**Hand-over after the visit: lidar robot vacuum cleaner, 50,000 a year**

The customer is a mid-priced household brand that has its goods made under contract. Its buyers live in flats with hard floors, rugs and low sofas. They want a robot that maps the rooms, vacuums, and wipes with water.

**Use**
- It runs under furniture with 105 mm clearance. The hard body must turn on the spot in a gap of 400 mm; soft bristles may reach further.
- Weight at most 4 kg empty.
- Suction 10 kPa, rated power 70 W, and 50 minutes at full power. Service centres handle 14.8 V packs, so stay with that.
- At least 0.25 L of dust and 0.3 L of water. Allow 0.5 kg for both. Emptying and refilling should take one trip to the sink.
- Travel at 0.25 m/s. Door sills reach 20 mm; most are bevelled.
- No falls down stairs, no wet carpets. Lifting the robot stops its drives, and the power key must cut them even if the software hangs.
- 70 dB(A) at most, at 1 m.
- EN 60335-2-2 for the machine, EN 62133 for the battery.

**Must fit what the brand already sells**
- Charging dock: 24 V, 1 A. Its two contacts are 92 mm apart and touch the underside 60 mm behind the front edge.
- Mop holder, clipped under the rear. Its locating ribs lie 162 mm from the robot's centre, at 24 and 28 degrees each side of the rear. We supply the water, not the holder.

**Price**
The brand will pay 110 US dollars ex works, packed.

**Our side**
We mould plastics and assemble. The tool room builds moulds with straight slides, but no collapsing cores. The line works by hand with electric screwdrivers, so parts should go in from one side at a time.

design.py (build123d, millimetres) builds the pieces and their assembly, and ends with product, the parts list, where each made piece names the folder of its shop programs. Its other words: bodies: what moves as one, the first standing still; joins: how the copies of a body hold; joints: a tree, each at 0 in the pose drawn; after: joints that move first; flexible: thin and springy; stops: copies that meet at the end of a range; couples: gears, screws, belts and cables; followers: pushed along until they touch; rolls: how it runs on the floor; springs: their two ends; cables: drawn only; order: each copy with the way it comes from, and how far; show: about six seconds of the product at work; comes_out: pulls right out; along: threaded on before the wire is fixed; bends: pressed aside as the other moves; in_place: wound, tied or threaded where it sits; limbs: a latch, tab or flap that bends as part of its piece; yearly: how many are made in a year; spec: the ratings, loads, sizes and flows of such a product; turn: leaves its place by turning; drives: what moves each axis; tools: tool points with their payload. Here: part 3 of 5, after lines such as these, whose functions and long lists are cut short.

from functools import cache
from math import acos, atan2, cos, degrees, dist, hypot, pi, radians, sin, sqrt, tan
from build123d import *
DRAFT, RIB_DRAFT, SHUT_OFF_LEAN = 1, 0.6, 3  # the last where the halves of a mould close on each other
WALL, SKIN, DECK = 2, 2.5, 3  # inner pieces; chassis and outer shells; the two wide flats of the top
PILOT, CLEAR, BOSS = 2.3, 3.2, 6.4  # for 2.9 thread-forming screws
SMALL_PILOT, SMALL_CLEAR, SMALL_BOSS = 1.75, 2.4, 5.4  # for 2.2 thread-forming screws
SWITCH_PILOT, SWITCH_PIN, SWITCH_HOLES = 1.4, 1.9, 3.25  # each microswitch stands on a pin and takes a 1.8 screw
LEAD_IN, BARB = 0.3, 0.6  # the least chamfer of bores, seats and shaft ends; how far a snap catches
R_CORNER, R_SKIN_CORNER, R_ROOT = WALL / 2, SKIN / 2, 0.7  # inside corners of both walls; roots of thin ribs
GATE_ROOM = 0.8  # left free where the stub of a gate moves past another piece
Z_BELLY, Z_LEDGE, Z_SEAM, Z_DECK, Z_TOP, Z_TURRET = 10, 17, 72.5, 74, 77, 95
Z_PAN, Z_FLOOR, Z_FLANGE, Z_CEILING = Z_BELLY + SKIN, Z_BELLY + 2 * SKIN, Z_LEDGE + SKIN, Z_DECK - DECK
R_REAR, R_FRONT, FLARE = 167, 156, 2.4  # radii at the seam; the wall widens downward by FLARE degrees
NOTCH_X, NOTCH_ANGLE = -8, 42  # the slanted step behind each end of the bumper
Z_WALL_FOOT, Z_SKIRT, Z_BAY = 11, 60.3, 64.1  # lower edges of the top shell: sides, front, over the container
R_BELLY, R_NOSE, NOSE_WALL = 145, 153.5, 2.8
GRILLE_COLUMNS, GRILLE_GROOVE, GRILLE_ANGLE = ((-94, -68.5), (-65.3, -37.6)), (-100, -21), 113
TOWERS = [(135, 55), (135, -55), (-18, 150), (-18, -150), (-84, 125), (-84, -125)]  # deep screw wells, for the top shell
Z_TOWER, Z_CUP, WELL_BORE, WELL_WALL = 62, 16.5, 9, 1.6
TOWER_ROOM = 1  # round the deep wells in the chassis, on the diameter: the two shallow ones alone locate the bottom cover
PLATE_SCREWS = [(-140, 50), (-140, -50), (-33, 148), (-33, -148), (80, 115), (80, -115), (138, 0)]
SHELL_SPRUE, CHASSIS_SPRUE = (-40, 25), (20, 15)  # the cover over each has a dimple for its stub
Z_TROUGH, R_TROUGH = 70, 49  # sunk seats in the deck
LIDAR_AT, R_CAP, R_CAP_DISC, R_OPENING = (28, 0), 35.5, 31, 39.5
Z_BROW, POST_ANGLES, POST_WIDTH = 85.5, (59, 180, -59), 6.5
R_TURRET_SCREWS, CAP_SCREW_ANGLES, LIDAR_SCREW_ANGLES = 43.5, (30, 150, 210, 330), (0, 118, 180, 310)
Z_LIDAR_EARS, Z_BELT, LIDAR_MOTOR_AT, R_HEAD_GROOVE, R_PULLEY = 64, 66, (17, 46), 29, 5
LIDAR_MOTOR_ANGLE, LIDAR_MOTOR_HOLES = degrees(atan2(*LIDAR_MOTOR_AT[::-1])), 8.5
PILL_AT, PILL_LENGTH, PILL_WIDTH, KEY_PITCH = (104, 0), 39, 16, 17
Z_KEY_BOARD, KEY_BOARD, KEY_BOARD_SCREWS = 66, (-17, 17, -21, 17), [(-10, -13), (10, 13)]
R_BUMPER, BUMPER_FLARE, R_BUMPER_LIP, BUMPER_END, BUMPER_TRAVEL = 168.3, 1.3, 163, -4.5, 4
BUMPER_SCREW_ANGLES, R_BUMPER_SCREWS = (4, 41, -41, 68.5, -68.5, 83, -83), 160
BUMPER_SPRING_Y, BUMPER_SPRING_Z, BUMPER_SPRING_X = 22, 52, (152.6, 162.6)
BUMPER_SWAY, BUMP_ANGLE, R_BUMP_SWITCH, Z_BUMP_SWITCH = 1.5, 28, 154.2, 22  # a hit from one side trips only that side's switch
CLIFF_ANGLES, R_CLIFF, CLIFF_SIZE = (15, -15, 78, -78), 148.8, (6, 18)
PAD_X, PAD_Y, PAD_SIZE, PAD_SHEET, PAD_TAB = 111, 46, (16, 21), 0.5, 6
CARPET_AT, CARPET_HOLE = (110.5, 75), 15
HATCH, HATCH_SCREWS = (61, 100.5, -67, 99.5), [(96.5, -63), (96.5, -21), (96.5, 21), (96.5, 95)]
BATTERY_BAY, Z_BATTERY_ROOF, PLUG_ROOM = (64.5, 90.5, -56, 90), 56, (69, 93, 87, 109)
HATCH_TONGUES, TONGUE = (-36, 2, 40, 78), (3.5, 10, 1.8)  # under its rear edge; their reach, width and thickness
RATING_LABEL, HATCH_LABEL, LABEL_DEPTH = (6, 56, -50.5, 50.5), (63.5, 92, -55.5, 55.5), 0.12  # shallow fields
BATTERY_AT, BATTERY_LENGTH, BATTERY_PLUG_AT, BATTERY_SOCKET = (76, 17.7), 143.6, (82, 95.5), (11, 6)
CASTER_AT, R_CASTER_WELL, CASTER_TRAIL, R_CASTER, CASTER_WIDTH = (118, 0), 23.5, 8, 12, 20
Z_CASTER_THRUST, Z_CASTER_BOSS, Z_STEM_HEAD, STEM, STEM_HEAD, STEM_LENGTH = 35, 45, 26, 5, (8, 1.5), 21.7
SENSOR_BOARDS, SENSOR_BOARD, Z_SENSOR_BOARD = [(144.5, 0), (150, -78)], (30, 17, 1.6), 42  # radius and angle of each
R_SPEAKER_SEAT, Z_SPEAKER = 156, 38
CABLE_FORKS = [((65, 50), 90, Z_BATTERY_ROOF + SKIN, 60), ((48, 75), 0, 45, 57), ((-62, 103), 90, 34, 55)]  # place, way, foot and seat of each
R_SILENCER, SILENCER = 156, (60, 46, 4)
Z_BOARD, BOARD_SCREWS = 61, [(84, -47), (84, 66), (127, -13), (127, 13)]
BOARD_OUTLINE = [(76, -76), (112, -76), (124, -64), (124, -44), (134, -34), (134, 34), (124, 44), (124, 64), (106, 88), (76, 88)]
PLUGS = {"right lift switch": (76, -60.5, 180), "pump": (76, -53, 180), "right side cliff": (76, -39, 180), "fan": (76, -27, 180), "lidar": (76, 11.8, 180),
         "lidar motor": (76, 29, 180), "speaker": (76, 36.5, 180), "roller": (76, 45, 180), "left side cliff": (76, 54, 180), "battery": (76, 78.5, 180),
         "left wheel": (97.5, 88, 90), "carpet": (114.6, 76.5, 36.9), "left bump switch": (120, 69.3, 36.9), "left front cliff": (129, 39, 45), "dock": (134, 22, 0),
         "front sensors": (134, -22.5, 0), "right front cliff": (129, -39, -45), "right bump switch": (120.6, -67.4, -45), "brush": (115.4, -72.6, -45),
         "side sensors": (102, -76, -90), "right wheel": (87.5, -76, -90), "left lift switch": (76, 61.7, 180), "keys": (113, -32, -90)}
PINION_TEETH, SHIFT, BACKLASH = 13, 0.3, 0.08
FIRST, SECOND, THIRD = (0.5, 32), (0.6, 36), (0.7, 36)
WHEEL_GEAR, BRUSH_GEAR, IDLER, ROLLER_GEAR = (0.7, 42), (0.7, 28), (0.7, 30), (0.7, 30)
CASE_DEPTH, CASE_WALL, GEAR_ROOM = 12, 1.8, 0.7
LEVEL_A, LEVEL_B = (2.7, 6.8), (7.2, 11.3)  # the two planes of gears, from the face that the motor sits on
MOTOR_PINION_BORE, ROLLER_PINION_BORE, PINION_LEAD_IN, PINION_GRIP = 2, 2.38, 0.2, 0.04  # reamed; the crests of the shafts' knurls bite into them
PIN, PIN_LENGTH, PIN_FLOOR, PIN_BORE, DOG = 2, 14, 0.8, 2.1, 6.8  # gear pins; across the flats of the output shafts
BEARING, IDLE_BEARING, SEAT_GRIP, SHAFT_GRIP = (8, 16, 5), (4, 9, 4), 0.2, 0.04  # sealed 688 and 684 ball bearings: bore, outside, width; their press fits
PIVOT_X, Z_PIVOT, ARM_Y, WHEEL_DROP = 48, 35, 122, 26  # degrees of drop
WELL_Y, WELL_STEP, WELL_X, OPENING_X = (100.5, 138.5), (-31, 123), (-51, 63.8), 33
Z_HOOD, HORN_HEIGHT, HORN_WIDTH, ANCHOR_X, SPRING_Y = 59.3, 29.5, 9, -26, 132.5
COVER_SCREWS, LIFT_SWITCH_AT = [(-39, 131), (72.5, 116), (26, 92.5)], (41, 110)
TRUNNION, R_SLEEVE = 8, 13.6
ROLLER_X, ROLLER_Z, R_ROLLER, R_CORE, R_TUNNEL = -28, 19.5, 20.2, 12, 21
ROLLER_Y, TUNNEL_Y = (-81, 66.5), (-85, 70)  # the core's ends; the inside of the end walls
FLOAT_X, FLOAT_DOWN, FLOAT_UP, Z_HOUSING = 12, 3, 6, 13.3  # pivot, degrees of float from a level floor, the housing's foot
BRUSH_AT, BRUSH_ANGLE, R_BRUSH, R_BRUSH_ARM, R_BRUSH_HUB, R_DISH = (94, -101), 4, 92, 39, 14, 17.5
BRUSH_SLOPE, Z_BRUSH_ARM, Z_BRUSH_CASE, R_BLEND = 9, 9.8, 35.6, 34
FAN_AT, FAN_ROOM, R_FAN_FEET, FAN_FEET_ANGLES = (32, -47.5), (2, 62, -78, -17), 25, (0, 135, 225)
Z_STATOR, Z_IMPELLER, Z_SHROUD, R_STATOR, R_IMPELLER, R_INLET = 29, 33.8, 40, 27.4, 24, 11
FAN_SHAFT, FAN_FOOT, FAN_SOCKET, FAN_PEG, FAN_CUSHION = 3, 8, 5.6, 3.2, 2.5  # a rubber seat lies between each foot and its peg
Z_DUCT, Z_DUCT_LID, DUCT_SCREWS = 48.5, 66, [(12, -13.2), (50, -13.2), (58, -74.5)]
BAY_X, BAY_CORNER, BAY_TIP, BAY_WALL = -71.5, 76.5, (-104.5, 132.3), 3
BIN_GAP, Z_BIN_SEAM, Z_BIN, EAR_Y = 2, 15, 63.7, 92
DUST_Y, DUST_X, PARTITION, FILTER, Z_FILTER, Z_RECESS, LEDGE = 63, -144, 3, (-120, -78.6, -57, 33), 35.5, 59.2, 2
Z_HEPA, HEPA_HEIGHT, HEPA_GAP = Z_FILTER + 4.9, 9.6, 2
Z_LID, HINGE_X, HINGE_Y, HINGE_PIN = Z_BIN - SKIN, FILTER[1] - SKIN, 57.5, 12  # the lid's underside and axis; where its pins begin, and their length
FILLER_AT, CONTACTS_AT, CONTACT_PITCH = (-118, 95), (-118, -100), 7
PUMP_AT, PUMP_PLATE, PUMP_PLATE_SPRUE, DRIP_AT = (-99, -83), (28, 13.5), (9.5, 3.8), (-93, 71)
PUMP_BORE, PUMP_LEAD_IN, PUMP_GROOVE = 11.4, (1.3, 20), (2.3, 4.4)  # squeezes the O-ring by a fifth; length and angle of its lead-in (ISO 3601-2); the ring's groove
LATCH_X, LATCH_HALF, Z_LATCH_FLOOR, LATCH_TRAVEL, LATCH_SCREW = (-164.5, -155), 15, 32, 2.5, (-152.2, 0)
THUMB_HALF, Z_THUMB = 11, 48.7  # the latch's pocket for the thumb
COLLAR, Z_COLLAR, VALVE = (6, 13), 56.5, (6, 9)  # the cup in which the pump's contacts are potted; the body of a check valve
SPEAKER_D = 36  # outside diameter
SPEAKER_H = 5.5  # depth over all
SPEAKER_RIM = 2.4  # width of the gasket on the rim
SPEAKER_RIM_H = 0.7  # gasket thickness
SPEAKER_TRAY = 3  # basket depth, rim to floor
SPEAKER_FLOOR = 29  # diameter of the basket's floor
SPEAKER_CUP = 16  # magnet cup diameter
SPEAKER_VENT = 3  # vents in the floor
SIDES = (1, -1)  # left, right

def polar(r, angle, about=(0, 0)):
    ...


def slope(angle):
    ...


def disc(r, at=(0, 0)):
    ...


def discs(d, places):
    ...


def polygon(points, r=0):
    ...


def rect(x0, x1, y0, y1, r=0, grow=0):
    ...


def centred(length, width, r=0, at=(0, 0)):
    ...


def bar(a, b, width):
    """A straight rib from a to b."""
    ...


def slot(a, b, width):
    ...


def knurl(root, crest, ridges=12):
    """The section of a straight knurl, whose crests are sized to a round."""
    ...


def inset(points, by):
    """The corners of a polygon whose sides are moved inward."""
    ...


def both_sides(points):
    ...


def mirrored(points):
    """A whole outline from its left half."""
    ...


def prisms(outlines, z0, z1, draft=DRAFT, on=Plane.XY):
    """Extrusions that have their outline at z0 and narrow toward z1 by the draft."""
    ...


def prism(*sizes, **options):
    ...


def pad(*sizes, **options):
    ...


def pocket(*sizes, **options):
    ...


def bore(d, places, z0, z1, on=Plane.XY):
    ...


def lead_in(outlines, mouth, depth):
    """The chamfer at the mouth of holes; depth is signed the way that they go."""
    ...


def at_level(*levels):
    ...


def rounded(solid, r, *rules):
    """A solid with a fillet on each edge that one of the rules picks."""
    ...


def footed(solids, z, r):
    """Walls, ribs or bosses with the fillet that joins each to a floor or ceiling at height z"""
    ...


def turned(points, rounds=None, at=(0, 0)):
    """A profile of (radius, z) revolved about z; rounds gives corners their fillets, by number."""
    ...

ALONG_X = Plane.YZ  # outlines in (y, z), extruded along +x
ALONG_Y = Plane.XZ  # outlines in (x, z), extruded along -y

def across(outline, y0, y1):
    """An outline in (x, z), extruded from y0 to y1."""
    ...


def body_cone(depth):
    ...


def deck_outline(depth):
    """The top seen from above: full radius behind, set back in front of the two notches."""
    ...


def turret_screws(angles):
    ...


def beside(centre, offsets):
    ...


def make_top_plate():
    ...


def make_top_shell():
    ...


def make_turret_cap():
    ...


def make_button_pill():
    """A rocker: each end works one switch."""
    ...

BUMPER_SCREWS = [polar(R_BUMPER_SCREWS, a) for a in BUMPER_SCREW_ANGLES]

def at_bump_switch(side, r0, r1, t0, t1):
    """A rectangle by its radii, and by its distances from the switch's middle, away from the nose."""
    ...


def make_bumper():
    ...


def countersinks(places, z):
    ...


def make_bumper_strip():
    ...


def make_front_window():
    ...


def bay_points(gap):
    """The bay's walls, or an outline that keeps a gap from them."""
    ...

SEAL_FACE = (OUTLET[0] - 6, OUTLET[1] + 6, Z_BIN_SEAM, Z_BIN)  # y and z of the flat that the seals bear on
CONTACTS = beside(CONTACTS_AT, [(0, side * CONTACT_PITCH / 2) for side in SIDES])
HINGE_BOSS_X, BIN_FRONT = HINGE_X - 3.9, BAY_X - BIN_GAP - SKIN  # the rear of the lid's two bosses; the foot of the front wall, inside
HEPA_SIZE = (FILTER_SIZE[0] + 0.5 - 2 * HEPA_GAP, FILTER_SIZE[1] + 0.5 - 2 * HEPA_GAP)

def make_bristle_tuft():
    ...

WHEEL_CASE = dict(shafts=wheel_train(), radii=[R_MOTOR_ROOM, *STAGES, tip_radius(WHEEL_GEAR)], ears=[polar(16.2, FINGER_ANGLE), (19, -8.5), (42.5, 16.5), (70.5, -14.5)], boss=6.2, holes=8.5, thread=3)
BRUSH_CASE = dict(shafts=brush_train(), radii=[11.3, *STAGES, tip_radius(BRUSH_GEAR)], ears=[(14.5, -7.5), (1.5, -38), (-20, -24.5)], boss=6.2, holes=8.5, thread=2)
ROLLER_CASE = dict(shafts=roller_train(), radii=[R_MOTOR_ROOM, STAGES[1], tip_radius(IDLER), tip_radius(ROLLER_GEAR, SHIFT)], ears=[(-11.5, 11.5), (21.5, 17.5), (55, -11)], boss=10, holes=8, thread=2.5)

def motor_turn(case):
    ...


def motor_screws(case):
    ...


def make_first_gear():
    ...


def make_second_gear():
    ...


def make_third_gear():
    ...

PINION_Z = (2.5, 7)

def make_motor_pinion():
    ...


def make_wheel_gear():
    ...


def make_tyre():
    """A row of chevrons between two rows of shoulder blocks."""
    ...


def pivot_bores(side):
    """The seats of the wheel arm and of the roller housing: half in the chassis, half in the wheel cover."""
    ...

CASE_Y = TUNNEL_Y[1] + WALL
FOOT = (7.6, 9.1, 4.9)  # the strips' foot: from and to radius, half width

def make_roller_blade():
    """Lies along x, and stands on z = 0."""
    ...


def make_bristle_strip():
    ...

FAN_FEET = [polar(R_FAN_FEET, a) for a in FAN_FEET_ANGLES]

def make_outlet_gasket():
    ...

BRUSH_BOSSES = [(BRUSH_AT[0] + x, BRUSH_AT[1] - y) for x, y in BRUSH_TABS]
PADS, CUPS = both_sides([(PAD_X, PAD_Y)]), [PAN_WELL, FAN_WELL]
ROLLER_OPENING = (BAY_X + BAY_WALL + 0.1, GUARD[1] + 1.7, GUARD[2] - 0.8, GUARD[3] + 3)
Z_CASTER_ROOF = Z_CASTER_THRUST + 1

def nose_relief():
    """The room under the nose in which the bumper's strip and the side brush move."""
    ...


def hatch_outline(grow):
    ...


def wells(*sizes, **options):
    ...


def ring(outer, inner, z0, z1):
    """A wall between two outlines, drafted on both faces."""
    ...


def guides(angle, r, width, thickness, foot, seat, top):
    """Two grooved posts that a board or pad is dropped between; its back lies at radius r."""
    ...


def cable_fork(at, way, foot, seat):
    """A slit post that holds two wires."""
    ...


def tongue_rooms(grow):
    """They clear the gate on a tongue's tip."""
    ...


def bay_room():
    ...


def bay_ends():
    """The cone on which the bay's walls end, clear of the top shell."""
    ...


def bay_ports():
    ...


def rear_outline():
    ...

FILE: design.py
def make_bottom_cover():
    with BuildPart() as cover:
        pad([rear_outline(), disc(R_BELLY + 5)], Z_BELLY, Z_PAN, 0)
        pocket(polygon(bay_points(-0.5)), Z_BELLY, Z_PAN, 0)
        ear = [(-78, EAR_Y + 0.3), (-105, EAR_Y + 5), (-117, 117), (-100, 133), (-78, 133)]
        pad([polygon([(x, side * y) for x, y in ear], 3) for side in SIDES], Z_BELLY, Z_PAN, 0)  # the container rests on these
        pad(discs(WELL_BORE + 2 * WELL_WALL, TOWERS), Z_BELLY, Z_TOWER, RIB_DRAFT)
        pad(discs(WELL_BORE + 2 * WELL_WALL - 1, CUPS), Z_PAN, Z_CUP)
        add(nose_relief(), mode=Mode.SUBTRACT)
        pocket(discs(WELL_BORE, TOWERS), Z_BELLY, Z_TOWER - WALL, RIB_DRAFT)
        pocket(discs(WELL_BORE - 1, CUPS), Z_BELLY, Z_CUP - WALL)
        bore(CLEAR, TOWERS + CUPS, Z_BELLY, Z_TOWER)
        pocket([hatch_outline(0.2), disc(R_CASTER_WELL, CASTER_AT), disc(CARPET_HOLE / 2, CARPET_AT), *wells(0, OPENING_X, 3), rect(*ROLLER_OPENING, 3)], Z_BELLY, Z_PAN, 0)
        pocket(rect(*RATING_LABEL, 1.5), Z_BELLY, Z_BELLY + LABEL_DEPTH, 0)
        pocket(disc(5, CHASSIS_SPRUE), Z_PAN, Z_PAN - GATE_ROOM, 60)
        add(turned([(0, Z_BELLY), (R_BLEND, Z_BELLY), (R_BLEND - 8, Z_BELLY + 0.7), (0, Z_BELLY + 0.7)], {2: 40}, BRUSH_AT), mode=Mode.SUBTRACT)  # the dish blends out round the side brush
        pocket([centred(PAD_SIZE[0] + 2.4, PAD_SIZE[1] + 7, 2, at) for at in PADS], Z_BELLY, Z_BELLY + 0.6, 55)
        pocket([centred(PAD_TAB + 0.2, 1.1, at=(x, y + side * (PAD_SIZE[1] / 2 - 0.5))) for x, y in PADS for side in SIDES], Z_BELLY, Z_PAN, 0)
    return cover.part


def bumper_openings():
    """A kite for each boss: its point centres the bumper, its rear edges stop it just past the switches' trip. The front three are open"""
    back = BUMPER_TRAVEL - BUMPER_SWAY * slope(BUMP_ANGLE)
    kites = []
    for at, angle in zip(BUMPER_SCREWS, BUMPER_SCREW_ANGLES):
        point = [(0, 0)] if abs(angle) > 60 else [(8, -BUMPER_SWAY), (8, BUMPER_SWAY)]
        kites.append(Pos(*at) * polygon(inset([*point, (-back, BUMPER_SWAY), (-BUMPER_TRAVEL, 0), (-back, -BUMPER_SWAY)], -2.28), 2.27))
    return kites


def floor_openings():
    """For the roller and its arm, the fan's motor and the tabs of the charging pads."""
    pads = [centred(PAD_TAB + 4, PAD_SIZE[1] + 3, 2, at) for at in PADS]
    return prisms([rect(*ROLLER_OPENING, 3), rect(-5, FLOAT_X + 8, TUNNEL_Y[0] - 7, TUNNEL_Y[0] - 1.5), disc(5, FAN_AT), *pads], Z_PAN, Z_FLANGE, 0)


def chassis_floor():
    """With the flange that the bumper slides on."""
    flange = disc(166, (0.4 - BUMPER_TRAVEL, 0)) & polygon(mirrored([(NOTCH_X - 1, 150), (-3, 156), (-3, 164.8), (200, 164.8)]))
    inside = ((deck_outline(3.2) & rect(-200, NOTCH_X - 3.5, -200, 200)).face() + disc(R_BELLY - 2.4)).face() - disc(R_DISH + SKIN, BRUSH_AT)
    inside = inside.face().fillet_2d(2, [corner for corner in inside.vertices() if corner.X > NOTCH_X - 4])
    with BuildPart() as floor:
        pad(rear_outline(), Z_PAN, Z_FLANGE, FLARE)
        pad(flange.face(), Z_PAN, Z_FLANGE, 0)
        add(nose_relief(), mode=Mode.SUBTRACT)
        add(rounded(prism(inside, Z_FLANGE, Z_FLOOR), R_SKIN_CORNER, at_level(Z_FLOOR)), mode=Mode.SUBTRACT)
        add(bay_room(), mode=Mode.SUBTRACT)
        pocket(wells(0, r=R_SKIN_CORNER), Z_PAN, Z_FLOOR, 0)
        pocket(wells(0, r=R_SKIN_CORNER), Z_FLOOR, Z_FLANGE, -RIB_DRAFT)
        add(floor_openings(), mode=Mode.SUBTRACT)
        pocket(bumper_openings(), Z_LEDGE, Z_FLANGE, 0)
        pocket([Rot(0, 0, a) * centred(CLIFF_SIZE[0] - 1.2, CLIFF_SIZE[1] - 2, 2, (R_CLIFF, 0)) for a in CLIFF_ANGLES], Z_LEDGE, Z_FLANGE, 0)
        bore(13, [BRUSH_AT], Z_LEDGE, Z_FLANGE)
    return floor.part


def chassis_bay():
    """Wall and roof of the container's bay"""
    with BuildPart() as bay:
        wall = prism(polygon(bay_points(-BAY_WALL)), Z_PAN, Z_BAY + SKIN, RIB_DRAFT)
        add([wall, footed(wall, Z_FLOOR, R_SKIN_CORNER)[0] - prism(rect(-200, 0, -BAY_CORNER, BAY_CORNER), Z_PAN, Z_TOP, 0) - floor_openings()])
        pocket(polygon(bay_points(0)), Z_BAY, Z_TOP, 0)
        add(bay_room(), mode=Mode.SUBTRACT)
        add(bay_ends(), mode=Mode.INTERSECT)
        roof = (polygon(bay_points(-1.5)) & rect(-200, 0, 2 - EAR_Y, EAR_Y - 2)).face() - rect(-200, LATCH_X[1] + 1, -LATCH_HALF - 1.5, LATCH_HALF + 1.5)
        add(prism(roof, Z_BAY - SKIN, Z_BAY + SKIN, 0) - rounded(bay_room(), R_SKIN_CORNER, at_level(Z_BAY)))
        add(body_cone(4.1), mode=Mode.INTERSECT)
        pad(rect(*SEAL_FACE), BAY_X, BAY_X + 1.5, 0, on=ALONG_X)
        add(bay_ports(), mode=Mode.SUBTRACT)
    return bay.part


def bump_holes(end):
    return both_sides([polar(end * SWITCH_HOLES, BUMP_ANGLE + 90, polar(R_BUMP_SWITCH, BUMP_ANGLE))])


def chassis_nose():
    """The front wall, with its openings and seats for sensors, switches and springs"""
    cliffs = lambda grow: [Rot(0, 0, a) * centred(CLIFF_SIZE[0] + grow, CLIFF_SIZE[1] + grow, at=(R_CLIFF, 0)) for a in CLIFF_ANGLES]
    low = [rect(140, 160, -15, 15), *[at_bump_switch(side, 140, 160, -10, 8) for side in SIDES], *wells(0)]
    low += [bar(at, (1.1 * at[0], 1.1 * at[1]), WELL_BORE + 3) for at in TOWERS[:2]] + [rect(38, 60, side * WELL_Y[1], side * 155) for side in SIDES]
    high = [Rot(0, 0, a) * centred(16, CLIFF_SIZE[1] + 3.4, at=(R_CLIFF, 0)) for a in CLIFF_ANGLES] + [Rot(0, 0, SENSOR_BOARDS[1][1]) * rect(140, 160, -15, 15), *wells(2.6)]
    seats = [(side * BUMPER_SPRING_Y, BUMPER_SPRING_Z) for side in SIDES]
    with BuildPart() as nose:
        add(footed(ring(disc(R_NOSE), disc(R_NOSE - NOSE_WALL), Z_FLANGE, Z_SKIRT - 0.3), Z_FLANGE, R_CORNER))
        add(prism(rect(NOTCH_X + 1, 200, -200, 200), Z_FLANGE, Z_TOP, RIB_DRAFT), mode=Mode.INTERSECT)
        pocket(low, Z_FLANGE, Z_TOP, -RIB_DRAFT)
        pocket(high, Z_PIVOT, Z_TOP, -RIB_DRAFT)
        pad(cliffs(3.4), Z_FLANGE, Z_PIVOT - 0.5, RIB_DRAFT)
        pad([rect(24, 33, side * (WELL_Y[1] + 1), side * 143) for side in SIDES] + [rect(44.3, 48, -WELL_Y[1] - 1, -143)], Z_FLANGE, Z_PIVOT - TRUNNION / 2 - 1, RIB_DRAFT)  # ties to the wheel wells
        pocket(cliffs(0), Z_FLANGE, Z_SENSOR_BOARD, -RIB_DRAFT)
        add([post for r, angle in SENSOR_BOARDS for post in guides(angle, r, SENSOR_BOARD[0], SENSOR_BOARD[2], Z_LEDGE + 1, Z_SENSOR_BOARD, Z_SENSOR_BOARD + 14)])
        pad(discs(6.6, seats), BUMPER_SPRING_X[0], BUMPER_SPRING_X[0] - 2.2, 0, on=ALONG_X)
        pad(discs(4.4, seats), BUMPER_SPRING_X[0], BUMPER_SPRING_X[0] + 2.5, DRAFT, on=ALONG_X)
        pad([at_bump_switch(side, R_BUMP_SWITCH - 2, R_BUMP_SWITCH + 2, -6, 6) for side in SIDES], Z_FLANGE, Z_BUMP_SWITCH)
        pad(discs(SWITCH_PIN, bump_holes(-1)), Z_BUMP_SWITCH, Z_BUMP_SWITCH + 4, 0)
        pad([rect(0, 2.2, side * (R_NOSE - 1), side * 163.5) for side in SIDES], Z_FLANGE, Z_SKIRT - 0.3, RIB_DRAFT)  # back the bumper's ends against a squeeze
    return nose.part


def chassis_rooms():
    """Wheel wells, fan room, battery bay and caster well, with the bosses and ribs between them"""
    covers = both_sides(COVER_SCREWS)
    with BuildPart() as rooms:
        add(footed(prisms(wells(SKIN, r=R_SKIN_CORNER + SKIN), Z_FLOOR, Z_PIVOT, RIB_DRAFT), Z_FLOOR, R_SKIN_CORNER))
        add([*prisms(wells(0, r=R_SKIN_CORNER), Z_FLOOR, Z_PIVOT, -RIB_DRAFT), nose_relief()], mode=Mode.SUBTRACT)
        add(pivot_bores(1) + pivot_bores(-1), mode=Mode.SUBTRACT)
        fan_room = ring(rect(*FAN_ROOM, R_SKIN_CORNER, SKIN), rect(*FAN_ROOM, R_SKIN_CORNER + 0.25), Z_FLOOR, Z_DUCT)
        add(footed(fan_room, Z_FLOOR, R_SKIN_CORNER)[0] - prism(rect(20, 26, FAN_ROOM[3] - 1, FAN_ROOM[3] + 4), Z_DUCT, Z_DUCT - 6))  # notched for the fan's lead
        crate = [((1, y), (63, y)) for y in (4, 26)] + [((x, -16), (x, 26.9)) for x in (2, 32)] + [((38, 65), (63, 65)), ((48, 26), (48, 80))]
        housings = [*prisms([rect(*BATTERY_BAY, SKIN, 3), rect(*PLUG_ROOM, 3, SKIN)], Z_FLOOR, Z_BATTERY_ROOF + SKIN, RIB_DRAFT),
                    prism(disc(R_CASTER_WELL + SKIN, CASTER_AT), Z_FLOOR, Z_CASTER_ROOF + SKIN)]
        add([*footed(prisms([bar(a, b, 2) for a, b in crate], Z_FLOOR, Z_DUCT - 3, RIB_DRAFT), Z_FLOOR, R_ROOT),
             *footed(housings, Z_FLOOR, R_SKIN_CORNER),
             prism(rect(WELL_X[1] + 1, PLUG_ROOM[0] + 1, BATTERY_BAY[3], PLUG_ROOM[3] + SKIN), Z_FLOOR, Z_PIVOT, RIB_DRAFT),
             prism(rect(BATTERY_BAY[1], BATTERY_BAY[1] + 8, -14, 14), Z_FLOOR, Z_CASTER_ROOF + SKIN),
             prism(rect(DUCT_SCREWS[2][0] - BOSS / 2, FAN_ROOM[1] + 1, FAN_ROOM[2] - 1, DUCT_SCREWS[2][1] + BOSS / 2), Z_FLOOR, Z_DUCT, RIB_DRAFT)])
        ribs = [((92, 30), (139, 30)), ((-52, 112), (-89, 112)), ((-52, 103), (-84, 103))]
        ribs = [pair for ends in ribs for pair in (both_sides(ends)[:2], both_sides(ends)[2:])] + [((92, 61), (128, 61)), ((94, 88), (112, 88)), ((81, 99), (81, 119))]
        add([*footed(prisms([bar(a, b, 1.8) for a, b in ribs], Z_FLOOR, Z_PIVOT, RIB_DRAFT), Z_FLOOR, R_ROOT),
             prism(disc(5, CASTER_AT), Z_CASTER_ROOF + SKIN, Z_CASTER_BOSS),
             prism(disc(CARPET_HOLE / 2 + 1.8, CARPET_AT), Z_FLOOR, Z_PAN + 12),
             *prisms(discs(FAN_PEG, beside(FAN_AT, FAN_FEET)), Z_FLOOR, Z_FLOOR + 6),
             *prisms(discs(WELL_BORE + 6.2, CUPS), Z_FLOOR, Z_CUP + 3),
             *prisms(tongue_rooms(1.8), Z_FLOOR, Z_FLOOR + WALL, 0),
             *prisms(discs(SMALL_BOSS, HATCH_SCREWS), Z_FLOOR, Z_FLANGE),
             *prisms(discs(BOSS, covers), Z_FLOOR, Z_PIVOT, RIB_DRAFT),
             *prisms(discs(BOSS, DUCT_SCREWS[:2]), Z_FLOOR, Z_DUCT, RIB_DRAFT),
             *prisms(discs(BOSS, BRUSH_BOSSES), Z_FLOOR, Z_BRUSH_CASE - CASE_DEPTH - WALL),
             *prisms(discs(SMALL_BOSS, BOARD_SCREWS[:2]), Z_BATTERY_ROOF + SKIN, Z_BOARD),
             *prisms(discs(7, BOARD_SCREWS[2:]), Z_CASTER_ROOF + SKIN, Z_BOARD),
             *prisms(discs(BOSS, CUPS), Z_CUP + 3, Z_CUP + 9)])
        add([cable_fork(*fork) for fork in CABLE_FORKS])
        add([*guides(GRILLE_ANGLE, R_SPEAKER_SEAT - 1.2, SPEAKER_D, 1.2, Z_FLOOR, Z_SPEAKER - 8.5, Z_SPEAKER + 6),
             prism(Rot(0, 0, GRILLE_ANGLE) * centred(6, 1.8, at=(R_SPEAKER_SEAT, 0)), Z_FLOOR, Z_SPEAKER - SPEAKER_D / 2, RIB_DRAFT),
             *guides(-GRILLE_ANGLE, R_SILENCER, SILENCER[0], SILENCER[2], Z_FLOOR, Z_FLOOR, Z_PIVOT)])
        add([*floor_openings(), nose_relief()], mode=Mode.SUBTRACT)
    return rooms.part


def make_chassis():
    with BuildPart() as chassis:
        add([chassis_floor(), chassis_bay(), chassis_nose(), chassis_rooms()])
        # hollows of the underside, and the holes that the bottom cover's wells pass through
        vault = lambda room: rounded(prism(rect(*room), Z_PAN, Z_BATTERY_ROOF, RIB_DRAFT), R_SKIN_CORNER, at_level(Z_BATTERY_ROOF))
        add([*[vault(room) & prism(rect(*room, 1), Z_PAN, Z_BATTERY_ROOF, RIB_DRAFT) for room in (BATTERY_BAY, PLUG_ROOM)],
             prism(centred(BATTERY_SOCKET[0] + 0.2, BATTERY_SOCKET[1] + 0.2, at=BATTERY_PLUG_AT), Z_BATTERY_ROOF, Z_BOARD, 0),
             rounded(prism(disc(R_CASTER_WELL, CASTER_AT), Z_PAN, Z_CASTER_ROOF), R_SKIN_CORNER, at_level(Z_CASTER_ROOF)) - prism(disc(5, CASTER_AT), Z_CASTER_ROOF, Z_CASTER_THRUST, 0),
             *prisms(discs(4, BOARD_SCREWS[2:]), Z_CASTER_ROOF, Z_BOARD - 8),
             *prisms([room + Pos(2, 0) * room for room in tongue_rooms(0.3)], Z_PAN, Z_PAN + TONGUE[2] + 0.5, 0),
             *prisms(discs(4, DUCT_SCREWS), Z_PAN, Z_DUCT - 12),
             prism(disc(CARPET_HOLE / 2, CARPET_AT), Z_PAN, Z_PIVOT, -RIB_DRAFT),
             *prisms(discs(WELL_BORE + 2 * WELL_WALL - 0.6, CUPS), Z_PAN, Z_CUP),
             *prisms(discs(WELL_BORE + 2 * WELL_WALL + TOWER_ROOM, TOWERS), Z_PAN, Z_TOP, -RIB_DRAFT)], mode=Mode.SUBTRACT)
        holes = [(STEM + 0.3, [CASTER_AT], Z_CASTER_BOSS, Z_CASTER_THRUST), (PILOT, CUPS, Z_CUP, Z_CUP + 9),
                 (PILOT, BRUSH_BOSSES, Z_BRUSH_CASE - CASE_DEPTH - WALL + 0.4, Z_PAN), (PILOT, both_sides(COVER_SCREWS), Z_PIVOT, Z_FLOOR),
                 (PILOT, DUCT_SCREWS, Z_DUCT, Z_DUCT - 10), (SMALL_PILOT, BOARD_SCREWS, Z_BOARD, Z_BOARD - 8), (SMALL_PILOT, HATCH_SCREWS, Z_PAN, Z_FLANGE),
                 (SWITCH_PILOT, bump_holes(1), Z_BUMP_SWITCH, Z_LEDGE)]
        add([hole for d, places, mouth, end in holes for hole in prisms(discs(d, places), mouth, end, RIB_DRAFT)], mode=Mode.SUBTRACT)
    return chassis.part


def make_battery_hatch():
    with BuildPart() as hatch:
        pad(hatch_outline(0), Z_PAN, Z_BELLY, 0)
        pad([rect(BATTERY_BAY[0] + 0.4, BATTERY_BAY[1] - 0.4, y - 0.6, y + 0.6) for y in (-40, -5, 39, 74)], Z_PAN, Z_PAN + 0.4, 0)  # bear the pack
        reach, width, thickness = TONGUE
        tongue = polygon([(-reach, 0), (3.4, 0), (2.2, thickness), (1.5 - reach, thickness), (-reach, thickness - 0.8)])
        add([across(Pos(HATCH[0], Z_PAN) * tongue, y - width / 2, y + width / 2) for y in HATCH_TONGUES])  # hook over the bottom cover
        pocket(rect(*HATCH_LABEL, 1.5), Z_BELLY, Z_BELLY + LABEL_DEPTH, 0)
        bore(SMALL_CLEAR, HATCH_SCREWS, 0, Z_TOP)
        add(countersinks(HATCH_SCREWS, Z_BELLY), mode=Mode.SUBTRACT)
    return hatch.part


PAD_BARB, PAD_TAB_HEIGHT = 2.5, 7


def pad_tab():
    """A tab's outline, by width and height over the pad's face: its barbs catch over the bottom cover."""
    half = PAD_TAB / 2
    return [(half, 2 * PAD_SHEET), (half, PAD_BARB), (half + 0.5, PAD_BARB), (half + 0.5, PAD_BARB + 0.5), (half - 0.5, PAD_TAB_HEIGHT - 1.5), (half - 0.5, PAD_TAB_HEIGHT)]


def make_charging_pad():
    t, reach = PAD_SHEET, PAD_SIZE[1] / 2 - 2 * PAD_SHEET
    with BuildPart() as contact:
        with BuildSketch():
            RectangleRounded(PAD_SIZE[0], 2 * reach, 1)
        extrude(amount=t)
        bend = prism((disc(2 * t, (reach, 2 * t)) - disc(t, (reach, 2 * t))) & rect(reach, 20, 0, 2 * t), -PAD_TAB / 2, PAD_TAB / 2, 0, on=ALONG_X)
        tab = across(polygon(pad_tab() + [(-x, z) for x, z in pad_tab()[::-1]]), reach + t, reach + 2 * t)
        add([Rot(0, 0, turn) * piece for turn in (0, 180) for piece in (bend, tab)])
    return contact.part


def make_sensor_sleeve():
    with BuildPart() as sleeve:
        add(turned([(5.2, 0), (CARPET_HOLE / 2 + 0.1, 0), (CARPET_HOLE / 2 + 0.25, 11.5), (CARPET_HOLE / 2 + 1.8, 11.5), (CARPET_HOLE / 2 + 1.8, 13), (6, 13), (5.9, 1), (5.2, 1)]))
    return sleeve.part


# ---- Circuit boards, bare
def board(outline, holes, thickness):
    with BuildPart() as part:
        with BuildSketch():
            add(outline)
            if holes:
                with Locations(*holes):
                    Circle(SMALL_CLEAR / 2, mode=Mode.SUBTRACT)
        extrude(amount=thickness)
    return part.part


def make_main_board():
    peg = disc(1.5, (PLUGS["battery"][0] + 5.1, PLUGS["battery"][1]))  # of the battery's socket
    return board(polygon(BOARD_OUTLINE) - peg, BOARD_SCREWS, 1.6)


def make_key_board():
    return board(rect(*KEY_BOARD), KEY_BOARD_SCREWS, 1)


def make_sensor_board():
    return board(centred(*SENSOR_BOARD[:2]), [], SENSOR_BOARD[2])


def cross_recess(d, top, depth):
    pocket([centred(d, 0.22 * d), centred(0.22 * d, d)], top, top - depth, 0)


def make_pan_screw(d, length, head, height, point):
    with BuildPart() as screw:
        add(turned([(0, -length), (0.1 * d if point > 1 else d / 2 - point, -length), (d / 2, point - length), (d / 2, 0), (head / 2, 0), (head / 2, height / 2), (0.32 * head, height), (0, height)]))
        cross_recess(d, height, 0.6 * height)
    return screw.part


def make_flat_screw(length):
    with BuildPart() as screw:
        add(turned([(0, -length), (0.3, -length), (1.1, 1.6 - length), (1.1, -1.2), (2.25, -0.05), (0, -0.05)]))
        cross_recess(2.2, 0, 1)
    return screw.part


def make_ring(inner, outer, height):
    with BuildPart() as part:
        with BuildSketch():
            Circle(outer / 2)
            Circle(inner / 2, mode=Mode.SUBTRACT)
        extrude(amount=height)
    return part.part


def make_dowel(d, length):
    with BuildPart() as pin:
        Cylinder(d / 2, length, align=(Align.CENTER, Align.CENTER, Align.MIN))
        chamfer(pin.edges().filter_by(GeomType.CIRCLE), d / 10)
    return pin.part


def make_caster_axle():
    with BuildPart() as axle:
        add(make_dowel(3, 26))
        pad(knurl(2.85, 3.1), 0.4, 2.6, 0)
    return axle.part


def make_hinge_pin():
    with BuildPart() as pin:
        add(make_dowel(PIN, HINGE_PIN))
        pad(knurl(PIN - 0.1, PIN + 0.12), HINGE_PIN - 3.4, HINGE_PIN - 0.4, 0)
    return pin.part


def make_clip():
    with BuildPart() as clip:
        pad(disc(4.5) - disc(2) - polygon(mirrored([(0, 1.6), (2, 1.7), (5, 3)])), 0, 0.7, 0)
    return clip.part


def make_can_motor(d, length, case, shaft, encoder=False):
    with BuildPart() as motor:
        add(turned([(0, 1.8), (case["boss"] / 2, 1.8), (case["boss"] / 2, 0), (d / 2, 0), (d / 2, 2.5 - length), (d / 2 - 0.5, 2.5 - length), (d / 2 - 0.5, -length),
                    (3, -length), (3, -length - 1.5), (0, -length - 1.5)], {3: 0.9}))
        pad([centred(0.5, 2.4, at=(side * d / 3, 0)) for side in SIDES], -length, -length - 2.5, 0)  # terminals
        if encoder:  # its board, with two Hall sensors and the socket
            pad(disc(d / 2 - 1), -length - 2.5, -length - 3.7, 0)
            pad([centred(3, 1.6, at=(0, side * 8)) for side in SIDES] + [centred(3.5, 10, at=(8, 0))], -length - 3.7, -length - 7, 0)
        bore(shaft + 0.06, [(0, 0)], 2, -length - 4)
        bore(case["thread"], [(side * case["holes"], 0) for side in SIDES], 0, -4)
    return motor.part


def make_rotor(d, length, seat, encoder=False):
    with BuildPart() as shaft:
        pad(disc(d / 2), PINION_Z[0], -length - (7.5 if encoder else 1.5), 0)  # its tail stands on an anvil while the pinion is pressed on
        pad(knurl(d - 0.15, seat + PINION_GRIP), PINION_Z[0], 8, 0)
        if encoder:
            pad(disc(5.5), -length - 4.3, -length - 6.5, 0)  # eight-pole magnet
    return shaft.part


def make_fan_stator():
    foot, top = Z_FLOOR + FAN_CUSHION, Z_STATOR + 2.5
    with BuildPart() as stator:
        pad([disc(21) - disc(4), disc(R_STATOR + 1.6) - disc(R_STATOR)], Z_STATOR, top, 0)
        pad([bar(polar(20.2, 40 * k), polar(R_STATOR + 0.6, 40 * k + 22), 1.2) for k in range(9)], Z_STATOR, top, 0)  # vanes, between which the air leaves
        pad(discs(FAN_FOOT, FAN_FEET), top, foot, 0)
        bore(FAN_SOCKET, FAN_FEET, foot, Z_STATOR)
        lead_in(discs(FAN_SOCKET, FAN_FEET), foot, LEAD_IN)
    return stator.part


def make_fan_cover():
    z0, roof, top, eye = Z_STATOR + 2.5, Z_SHROUD + 2.2, Z_DUCT - 2, R_INLET + 0.4
    return turned([(R_STATOR, z0), (R_STATOR + 1.6, z0), (R_STATOR + 1.6, roof + 1.6), (R_INLET + 4.2, roof + 1.6), (R_INLET + 4.2, top), (eye, top), (eye, roof), (R_STATOR, roof)], {2: 2.4, 7: 0.8})


def make_impeller():
    z = Z_SHROUD
    with BuildPart() as impeller:
        add(turned([(FAN_SHAFT / 2, Z_IMPELLER), (R_IMPELLER, Z_IMPELLER), (R_IMPELLER, Z_IMPELLER + 1.2), (5.5, Z_IMPELLER + 1.2), (3, Z_IMPELLER + 3), (3, z), (FAN_SHAFT / 2, z)]))
        with BuildSketch() as blade:
            with BuildLine():
                ThreePointArc(polar(R_INLET - 1, 0), polar(16.5, -36), polar(R_IMPELLER - 0.8, -62))
                offset(amount=0.55)
            make_face()
        pad([Rot(0, 0, 360 / 7 * k) * blade.sketch.face() for k in range(7)], Z_IMPELLER + 1.2, z, 0)
        add(turned([(R_INLET - 1.4, z), (R_IMPELLER, z), (R_IMPELLER, z + 1.2), (R_INLET - 0.2, z + 1.2), (R_INLET - 0.2, z + 3.6), (R_INLET - 1.4, z + 3.6)]))  # shroud
    return impeller.part


def make_fan_motor():
    with BuildPart() as motor:
        add(turned([(0, 2), (4, 2), (4, 0), (13, 0), (13, -5.5), (10.5, -5.5), (10.5, -13), (4, -13), (4, -14.5), (0, -14.5)], {6: 1}))
        bore(FAN_SHAFT + 0.06, [(0, 0)], 2, -13)
    return motor.part


def make_fan_rotor():
    with BuildPart() as shaft:
        pad(disc(FAN_SHAFT / 2), Z_STATOR - 12.8, Z_SHROUD, 0)
        pad(disc(3), Z_STATOR + 2.2, Z_IMPELLER, 0)  # shoulder
    return shaft.part


SWITCH_HINGE, SWITCH_LIFT = (-5.4, 5.3), 12.5


def make_microswitch():
    with BuildPart() as case:
        pad(rect(-6.4, 6.4, -1.5, 5, 0.4) - discs(2, [(side * SWITCH_HOLES, 0) for side in SIDES]), 0, 5.8, 0)
        pad([rect(x - 0.25, x + 0.25, -5, -1.5) for x in (-5.08, 0, 5.08)], 2.3, 3.5, 0)
        pocket([rect(-2.75, -0.25, 2.2, 5), disc(0.65, SWITCH_HINGE)], 1.2, 4.6, 0)
    return case.part


def make_switch_lever():
    with BuildPart() as lever:
        pad([disc(0.6, SWITCH_HINGE), bar(SWITCH_HINGE, polar(10.8, SWITCH_LIFT, SWITCH_HINGE), 0.3)], 1.3, 4.5, 0)
        pad(rect(-2.3, -0.7, 4, 6.1), 2.1, 3.7, 0)  # plunger
    return lever.part


def make_key_switch():
    with BuildPart() as switch:
        pad(centred(5.2, 5.2, 0.8), 0, 1.6, 0)
        bore(2.1, [(0, 0)], 1.6, 0.5)
    return switch.part


def make_key_plunger():
    return prism(disc(1), 1, 2.5, 0)


LIDAR_MOTOR_SCREWS = [polar(side * LIDAR_MOTOR_HOLES, LIDAR_MOTOR_ANGLE, LIDAR_MOTOR_AT) for side in SIDES]


def make_lidar_base():
    ears, top = [polar(R_TURRET_SCREWS, a) for a in LIDAR_SCREW_ANGLES], Z_LIDAR_EARS
    with BuildPart() as base:
        pad(disc(33.5), top, top - 10, 3)
        pad([slot((0, 0), LIDAR_MOTOR_AT, 26), *[slot((0, 0), at, 7) for at in ears]], top, top - WALL, 0)
        pad(centred(6, 12, at=polar(34, 150)), top - 8, top - 3, 0)  # socket
        bore(32, [(0, 0)], top, top - 7)
        bore(26, [(0, 0)], top, top - 8)
        bore(SMALL_CLEAR, ears, top, top - WALL)
        bore(6.1, [LIDAR_MOTOR_AT], top, top - WALL)
        bore(2.3, LIDAR_MOTOR_SCREWS, top, top - WALL)
    return base.part


def make_lidar_head():
    r, z, top = R_HEAD_GROOVE, Z_BELT, Z_BROW + 3
    with BuildPart() as head:
        add(turned([(0, Z_LIDAR_EARS - 7), (10, Z_LIDAR_EARS - 7), (10, Z_LIDAR_EARS), (11.5, Z_LIDAR_EARS), (11.5, z - 1.5), (r + 1.5, z - 1.5), (r + 1.5, z - 0.85), (r - 0.75, z - 0.85),
                    (r - 0.75, z + 0.85), (r + 1.5, z + 0.85), (r + 1.2, top), (0, top)], {10: 2}))
        pocket([disc(3, (-12, Z_BROW - 4)), disc(3.6, (11, Z_BROW - 4))], 35, 22, 0, on=ALONG_X)  # laser and line sensor
    return head.part


def make_lidar_motor():
    with BuildPart() as motor:
        add(turned([(1.03, WALL), (3, WALL), (3, 0), (12.2, 0), (12.2, -12.3), (0, -12.3), (0, -11), (1.03, -11)], {3: 0.9}))
        bore(2, [(side * LIDAR_MOTOR_HOLES, 0) for side in SIDES], 0, -3.5)
        pad([centred(2.4, 0.5, at=(0, side * 7)) for side in SIDES], -12.3, -14.8, 0)  # terminals
    return motor.part


def make_lidar_pulley():
    r, z = R_PULLEY, Z_BELT - Z_LIDAR_EARS + WALL
    return turned([(0, -10.9), (1, -10.9), (1, z - 1.6), (r + 1, z - 1.6), (r + 1, z - 0.85), (r - 0.75, z - 0.85), (r - 0.75, z + 0.85), (r + 1, z + 0.85), (r + 1, z + 1.6), (0, z + 1.6)])


def make_lidar_belt():
    reach = hypot(*LIDAR_MOTOR_AT)
    wrap = degrees(acos((R_HEAD_GROOVE - R_PULLEY) / reach))
    big, small = [polar(R_HEAD_GROOVE, a) for a in (wrap, 180, -wrap)], [polar(R_PULLEY, a, (reach, 0)) for a in (-wrap, 0, wrap)]
    with BuildPart() as belt:
        with BuildLine() as path:
            ThreePointArc(*big)
            Line(big[2], small[0])
            ThreePointArc(*small)
            Line(small[2], big[0])
        with BuildSketch(Plane(path.line @ 0, z_dir=path.line % 0)):
            Circle(0.75)
        sweep(path=path.line)
    return belt.part


def make_battery():
    """Four 21700 cells, two long and two high, sleeved with their protection board."""
    with BuildPart() as pack:
        pad([disc(10.75, (0, 10.75)), disc(10.75, (0, 32.2)), rect(-9.6, 9.6, 10.75, 32.2)], -BATTERY_LENGTH / 2, BATTERY_LENGTH / 2, 0, on=ALONG_Y)
        pad(rect(8, 13.8, 9, 34, 1), -50, 50, 0, on=ALONG_Y)
    return pack.part


Z_BATTERY_PLUG = (38, 44)

def make_battery_socket():
    length, width = BATTERY_SOCKET
    top = Z_BATTERY_ROOF + SKIN
    with BuildPart() as socket:
        pad(centred(length, width), Z_BATTERY_PLUG[1], top + 2.5, 0)
        pad(centred(length + 3, width), top, top + 1, 0)  # flange
        barb = [(length / 2 + 0.6, Z_BATTERY_ROOF - 0.1), (length / 2 + 0.6, Z_BATTERY_ROOF - 0.6), (length / 2, Z_BATTERY_ROOF - 3)]
        add(across(polygon(barb + [(-x, z) for x, z in barb[::-1]]), -1.5, 1.5))
        pocket(centred(length - 2, width - 2), Z_BATTERY_PLUG[1], Z_BATTERY_PLUG[1] + 7, 0)
        pocket(centred(4, 3, at=(0, -width / 2)), Z_BATTERY_PLUG[1] + 3, Z_BATTERY_PLUG[1] + 6, 0)  # window for the latch
    return socket.part


def make_battery_plug():
    length, width = BATTERY_SOCKET
    with BuildPart() as plug:
        pad(centred(length - 1, width - 1), *Z_BATTERY_PLUG, 0)
        pad(centred(length - 2.04, width - 2.04), Z_BATTERY_PLUG[1], Z_BATTERY_PLUG[1] + 6.8, 0)
        latch = [(-0.6, -3), (-0.6, -1.8), (0.1, -1.8), (0.1, 3.1), (-BARB, 3.1), (-BARB, 3.8), (0.3, 5.6), (1.1, 5.6), (1.1, -3), (2.2, -8), (1.2, -8), (0.3, -3)]  # a thumb presses its tail
        pad(polygon([(-width / 2 - y, Z_BATTERY_PLUG[1] + z) for y, z in latch]), -1.7, 1.7, 0, on=ALONG_X)
    return plug.part


def make_cliff_sensor():
    with BuildPart() as sensor:
        pad(centred(CLIFF_SIZE[0] - 0.2, CLIFF_SIZE[1] - 0.2), 0, 18, -RIB_DRAFT)
        pad(centred(CLIFF_SIZE[0] - 1.4, CLIFF_SIZE[1] - 2.2, 2), 0, -4.5, 0)
        pocket(centred(8, 0.8), -4.5, -3.5, 0)  # groove between emitter and receiver
    return sensor.part


def make_carpet_sensor():
    return turned([(0, 0), (6, 0), (6.05, 10), (2, 10), (2, 13), (0, 13)], {1: 0.5})


def make_speaker_basket():
    a, b, g = SPEAKER_D / 2 - SPEAKER_RIM - 0.8, SPEAKER_FLOOR / 2, -SPEAKER_RIM_H
    with BuildPart() as basket:
        with BuildSketch(Plane.XZ):  # 0.5 mm sheet, pressed to a tray with a flat rim
            with BuildLine():
                Polyline((0, -SPEAKER_TRAY), (b, -SPEAKER_TRAY), (a, g), (SPEAKER_D / 2, g), (SPEAKER_D / 2, g - 0.5), (a + 0.5, g - 0.5), (b + 0.4, -SPEAKER_TRAY - 0.5), (0, -SPEAKER_TRAY - 0.5), close=True)
            make_face()
        revolve(axis=Axis.Z)
        with PolarLocations((SPEAKER_CUP + SPEAKER_FLOOR) / 4, 6):
            Cylinder(SPEAKER_VENT / 2, 100, mode=Mode.SUBTRACT)
        with Locations((0, 0, -SPEAKER_H)):
            Cylinder(SPEAKER_CUP / 2, SPEAKER_H - SPEAKER_TRAY, align=(Align.CENTER, Align.CENTER, Align.MIN))  # the magnet in its cup
        fillet(basket.edges().group_by(Axis.Z)[0], 0.5)
    return basket.part


def make_speaker_cone():
    a, g, c = SPEAKER_D / 2 - SPEAKER_RIM, -SPEAKER_RIM_H, SPEAKER_CUP * 0.36
    roll, low = 0.07 * SPEAKER_D, -SPEAKER_TRAY + 0.6
    with BuildPart() as cone:
        with BuildSketch(Plane.XZ):  # rim, roll, cone and dome: one curve drawn twice, 0.25 mm apart
            with BuildLine():
                for up in (0, 0.25):
                    Line((a - 0.02, g + up), (a - 0.8, g + up))
                    ThreePointArc((a - 0.8, g + up), (a - 0.8 - roll / 2, g + up + 0.1 * roll), (a - 0.8 - roll, g + up))
                    Line((a - 0.8 - roll, g + up), (c, low + up))
                    ThreePointArc((c, low + up), (c / 2, low + up + 0.19 * c), (0, low + up + 0.25 * c))
                Line((a - 0.02, g), (a - 0.02, g + 0.25))
                Line((0, low + 0.25 * c), (0, low + 0.25 * c + 0.25))
            make_face()
        revolve(axis=Axis.Z)
    return cone.part


def make_speaker_gasket():
    with BuildPart() as gasket:
        Cylinder(SPEAKER_D / 2, SPEAKER_RIM_H, align=(Align.CENTER, Align.CENTER, Align.MAX))
        Cylinder(SPEAKER_D / 2 - SPEAKER_RIM, SPEAKER_RIM_H, align=(Align.CENTER, Align.CENTER, Align.MAX), mode=Mode.SUBTRACT)
    return gasket.part


def make_speaker_terminals():
    wide = (SPEAKER_FLOOR - SPEAKER_CUP) / 2 - 0.6
    with BuildPart() as terminals:
        with Locations((0, -(SPEAKER_FLOOR + SPEAKER_CUP) / 4, -SPEAKER_TRAY - 0.5)):
            Box(SPEAKER_CUP * 0.38, wide, 0.6, align=(Align.CENTER, Align.CENTER, Align.MAX))
        with Locations((-SPEAKER_CUP * 0.1, -(SPEAKER_FLOOR + SPEAKER_CUP) / 4, -SPEAKER_TRAY - 1.1), (SPEAKER_CUP * 0.1, -(SPEAKER_FLOOR + SPEAKER_CUP) / 4, -SPEAKER_TRAY - 1.1)):
            Cylinder(min(wide, SPEAKER_CUP * 0.2) * 0.4, 0.2, align=(Align.CENTER, Align.CENTER, Align.MAX))  # solder
    return terminals.part


def make_pump():
    with BuildPart() as pump:
        add(turned([(0, 0), (6.5, 0), (6.5, 1), (5.6, 1), (5.6, 32), (0, 32)]))
        pocket(disc(6) - disc(4.5), *PUMP_GROOVE, 0)
        pad(discs(2.6, [(0, -2.8), (0, 2.8)]), 32, 36, 0)  # outlets
        pocket(centred(2, 4, at=(-5.5, 0)), 5, 8, 0)  # intake
    return pump.part


def make_pump_ring():
    with BuildPart() as ring:
        Torus(5.25, 0.75)
    return ring.part


def make_pump_plug():
    return prism(centred(2.6, 4.4, at=(-3.7, 0)), 32, 37, 0)


def make_check_valve():
    """It opens at 3 kPa, seven times the head of the full tank: no water siphons through the standing pump."""
    d, length = VALVE
    return turned([(1.6, 0), (d / 2, 0), (d / 2, length), (1.3, length), (1.3, length + 3), (0.6, length + 3), (0.6, length - 1), (0, length - 1), (0, 5.5), (1.36, 5.5), (1.36, 0.3)])


def make_contact_potting():
    """Keeps the water from the contacts and their soldered leads."""
    with BuildPart() as potting:
        pad(centred(*COLLAR, 1, CONTACTS_AT), Z_LID, Z_COLLAR, -RIB_DRAFT)
        bore(1.95, CONTACTS, Z_LID, Z_BIN - 4)
        bore(1.05, CONTACTS, Z_LID, Z_COLLAR)
    return potting.part


def make_contact_rivet():
    return turned([(0, 0), (2.5, 0), (2.5, -0.6), (0.975, -0.6), (0.975, -4), (0, -4)])


def make_spring_contacts():
    with BuildPart() as plug:
        pad(centred(5.8, 12.8, 1), Z_CEILING - 3, Z_BAY + 0.8, 0)
        pad(discs(1.8, [(0, side * CONTACT_PITCH / 2) for side in SIDES]), Z_BAY + 0.8, Z_BIN, 25)
    return plug.part


def make_hepa_filter():
    with BuildPart() as hepa:
        pad(centred(*HEPA_SIZE, 1), 0, HEPA_HEIGHT, 0)
        pocket([centred(HEPA_SIZE[0] - 4, 1.6, at=(0, y)) for y in range(-39, 40, 6)], HEPA_HEIGHT, 1, 4)
        pocket([centred(HEPA_SIZE[0] - 4, 1.6, at=(0, y)) for y in range(-36, 37, 6)], 0, HEPA_HEIGHT - 1, 4)
    return hepa.part


# springs: wire, outside, active coils, free and fitted length
SPRING_X = (ANCHOR_X - 3.4, PIVOT_X - 0.5)  # where its hooks bear: behind the post, and in the horn's hole
WHEEL_SPRING = (0.9, 8, 40, 50, round(SPRING_X[1] - SPRING_X[0], 1))  # 8 N at the tyre, which carries 11: the arm stays on its stop, also under drive
BUMPER_SPRING = (0.35, 5.5, 5, 14, BUMPER_SPRING_X[1] - BUMPER_SPRING_X[0])
LATCH_SPRING = (0.5, 5.6, 8, 21, round(Z_THUMB - 1.6 - Z_LATCH_FLOOR, 1))


def coil(wire, outer, coils, free, fitted):
    return make_ring(outer - 2 * wire, outer, fitted)


def make_wheel_spring():
    wire, outer, coils, free, fitted = WHEEL_SPRING
    r = (outer - wire) / 2
    with BuildPart() as spring:
        pad(disc(outer / 2) - disc(outer / 2 - wire), outer - 1, fitted - outer + 1, 0)
        ends = (0, r), (0, fitted - r)
        add(across(slot(*ends, outer - 0.1) - slot(*ends, outer - 2 * wire + 0.1), -wire / 2, wire / 2) & prism(disc(outer), 0, fitted, 0))  # hooks
    return spring.part


def make_bumper_spring():
    return coil(*BUMPER_SPRING)


def make_latch_spring():
    return coil(*LATCH_SPRING)


# ---- Places
def frame(origin, x, z):
    return Plane(origin, x_dir=x, z_dir=z).location


def upright(angle, r, z):
    """Faces outward from the body's axis."""
    return Rot(0, 0, angle) * frame((r, 0, z), (0, 1, 0), (1, 0, 0))


def down_at(places, z):
    return [Pos(*at, z) for at in places]


def up_at(places, z):
    return [Pos(*at, z) * Rot(180, 0, 0) for at in places]


def gearbox(case, place, meshes, hand=1, output_turn=0):
    """Where the parts of a gear case lie; each gear is turned so that its teeth fall into the next one's gaps."""
    handed = lambda places: [(x, hand * y) for x, y in places]
    shafts, turns = handed(case["shafts"]), [output_turn]
    for a, b, (driver, driven) in reversed(list(zip(shafts, shafts[1:], meshes))):
        line = degrees(atan2(a[1] - b[1], a[0] - b[0]))
        turns.insert(0, line + 180 - (turns[0] - line) * driven / driver + 180 / driver)
    return dict(place=place, meshes=meshes,
                gears=[place * Pos(*at) * Rot(0, 0, turn) for at, turn in zip(shafts, turns)],
                motor=place * Pos(*shafts[0]) * Rot(0, 0, hand * motor_turn(case)),
                motor_screws=[place * at for at in down_at(handed(motor_screws(case)), WALL)],
                pins=[place * at for at in down_at(shafts[1:-1], PIN_FLOOR)],
                lid_screws=[place * at for at in down_at(handed(case["ears"]), CASE_DEPTH + WALL)])


MESHES = [(PINION_TEETH, gear[1]) for gear in (FIRST, SECOND, THIRD)]
LEFT, RIGHT = ARMS = [gearbox(WHEEL_CASE, frame((PIVOT_X, side * ARM_Y, Z_PIVOT), (-1, 0, 0), (0, side, 0)), [*MESHES, (PINION_TEETH, WHEEL_GEAR[1])], side) for side in SIDES]
BRUSH = gearbox(BRUSH_CASE, frame((*BRUSH_AT, Z_BRUSH_CASE), (1, 0, 0), (0, 0, -1)), [*MESHES, (PINION_TEETH, BRUSH_GEAR[1])], 1, -BRUSH_ANGLE)
ROLLER = gearbox(ROLLER_CASE, frame((FLOAT_X, CASE_Y, Z_PIVOT), (-1, 0, 0), (0, 1, 0)), [MESHES[1], (PINION_TEETH, IDLER[1]), (IDLER[1], ROLLER_GEAR[1])])
BOXES = [LEFT, RIGHT, BRUSH, ROLLER]
TURNED_OVER = Pos(0, 0, LEVEL_A[0] + LEVEL_B[1]) * Rot(180, 0, 0)
CORE = frame((ROLLER_X, ROLLER_Y[0], ROLLER_Z), (-1, 0, 0), (0, 1, 0)) * Rot(0, 0, 45)
IDLE_END = CORE * Rot(180, 0, 0)
STRIPS = [CORE * Rot(0, 0, 90 * k) * frame((FOOT[0], 0, 0), (0, 0, 1), (1, 0, 0)) for k in range(4)]
LIFT_SWITCHES = [frame((LIFT_SWITCH_AT[0], side * LIFT_SWITCH_AT[1], Z_HOOD - 4.7 + side * 2.9), (0, side, 0), (0, 0, -side)) for side in SIDES]
BUMP_SWITCHES = [Rot(0, 0, side * BUMP_ANGLE) * frame((R_BUMP_SWITCH, 0, Z_BUMP_SWITCH + 2.9 + side * 2.9), (0, side, 0), (0, 0, -side)) for side in SIDES]
SWITCH_SCREWS = up_at(both_sides([(LIFT_SWITCH_AT[0], LIFT_SWITCH_AT[1] + SWITCH_HOLES)]), Z_HOOD - 7.6) + down_at(bump_holes(1), Z_BUMP_SWITCH + 5.8)
KEYS = down_at(beside(PILL_AT, [(side * KEY_PITCH / 2, 0) for side in SIDES]), Z_KEY_BOARD + 1)
FAN, LIDAR, CASTER, SIDE_BRUSH = Pos(*FAN_AT), Pos(*LIDAR_AT), Pos(*CASTER_AT), Pos(*BRUSH_AT) * Rot(0, 0, BRUSH_ANGLE)
LIDAR_MOTOR = LIDAR * Pos(*LIDAR_MOTOR_AT, Z_LIDAR_EARS - WALL) * Rot(0, 0, LIDAR_MOTOR_ANGLE)
PUMP, BATTERY, Z_VALVE = Pos(*PUMP_AT, Z_BELLY + 1.6), Pos(*BATTERY_AT, Z_PAN + 0.4), Z_BELLY + SKIN + 2
SPEAKER = upright(GRILLE_ANGLE, R_SPEAKER_SEAT, Z_SPEAKER) * Rot(0, 0, 180)
FILTER_AT = ((FILTER[0] + FILTER[1]) / 2, (FILTER[2] + FILTER[3]) / 2)
Z_SPRING, ON_X = Z_PIVOT + HORN_HEIGHT, ALONG_X.location
BIN_WALL = Pos(BIN_FRONT, 0, Z_BIN_SEAM) * Rot(0, -DRAFT, 0) * Pos(0, 0, -Z_BIN_SEAM) * ON_X
WHEEL_MOTOR, BRUSH_MOTOR, ROLLER_MOTOR = (24.4, 30.8), (24.4, 18.4), (27.7, 37.8)  # can diameter and length

if __name__ == "__main__":
    screw, small_screw, lid_screw = make_pan_screw(2.9, 9.5, 5.5, 2.4, 2.3), make_pan_screw(2.2, 6.5, 4.2, 1.8, 1.8), make_pan_screw(2.2, 9.5, 4.2, 1.8, 1.8)
    inner_ring, outer_ring = make_ring(BEARING[0], 10.6, BEARING[2]), make_ring(11, *BEARING[1:])
    m3_screw, m25_screw, m2_screw = make_pan_screw(3, 5, 5.6, 2.4, 0.36), make_pan_screw(2.5, 5, 5, 2.1, 0.3), make_pan_screw(2, 5, 4, 1.6, 0.24)
    flat_screw, strip_screw, pin = make_flat_screw(8), make_flat_screw(13), make_dowel(PIN, PIN_LENGTH)
    motor_pinion, first_gear, second_gear, third_gear, wheel_gear = make_motor_pinion(), make_first_gear(), make_second_gear(), make_third_gear(), make_wheel_gear()
    wheel_motor, wheel_rotor, tyre = make_can_motor(*WHEEL_MOTOR, WHEEL_CASE, 2, True), make_rotor(2, WHEEL_MOTOR[1], MOTOR_PINION_BORE, True), make_tyre()
    switch, lever, tuft, blade, bristles = make_microswitch(), make_switch_lever(), make_bristle_tuft(), make_roller_blade(), make_bristle_strip()
    cliff_sensor, charging_pad, sensor_board, outlet_gasket = make_cliff_sensor(), make_charging_pad(), make_sensor_board(), make_outlet_gasket()
    assembly = Compound(children=[
        Pos() * make_chassis(),  # Chassis-1
        Pos() * make_bottom_cover(),  # Bottom cover-1
        *[at * screw for at in up_at(CUPS, Z_CUP - WALL)],  # Bottom screw
        Pos() * make_top_shell(),  # Top shell-1
        Pos() * make_top_plate(),  # Top plate-1
        LIDAR * make_turret_cap(),  # Turret cap-1
        Pos(*PILL_AT) * make_button_pill(),  # Button pill-1
        Pos() * make_battery_hatch(),  # Battery hatch-1
        *[at * screw for at in up_at(TOWERS, Z_TOWER - WALL)],  # Shell screw
        *[at * small_screw for at in up_at(PLATE_SCREWS, Z_TROUGH - WALL)],  # Plate screw
        *[at * small_screw for at in down_at(turret_screws(CAP_SCREW_ANGLES), Z_TROUGH + WALL)],  # Cap screw
        *[at * flat_screw for at in up_at(HATCH_SCREWS, Z_BELLY)],  # Hatch screw
        # bumper
        Pos() * make_bumper(),  # Bumper-1
        Pos() * make_bumper_strip(),  # Bumper strip-1
        Pos() * make_front_window(),  # Front window-1
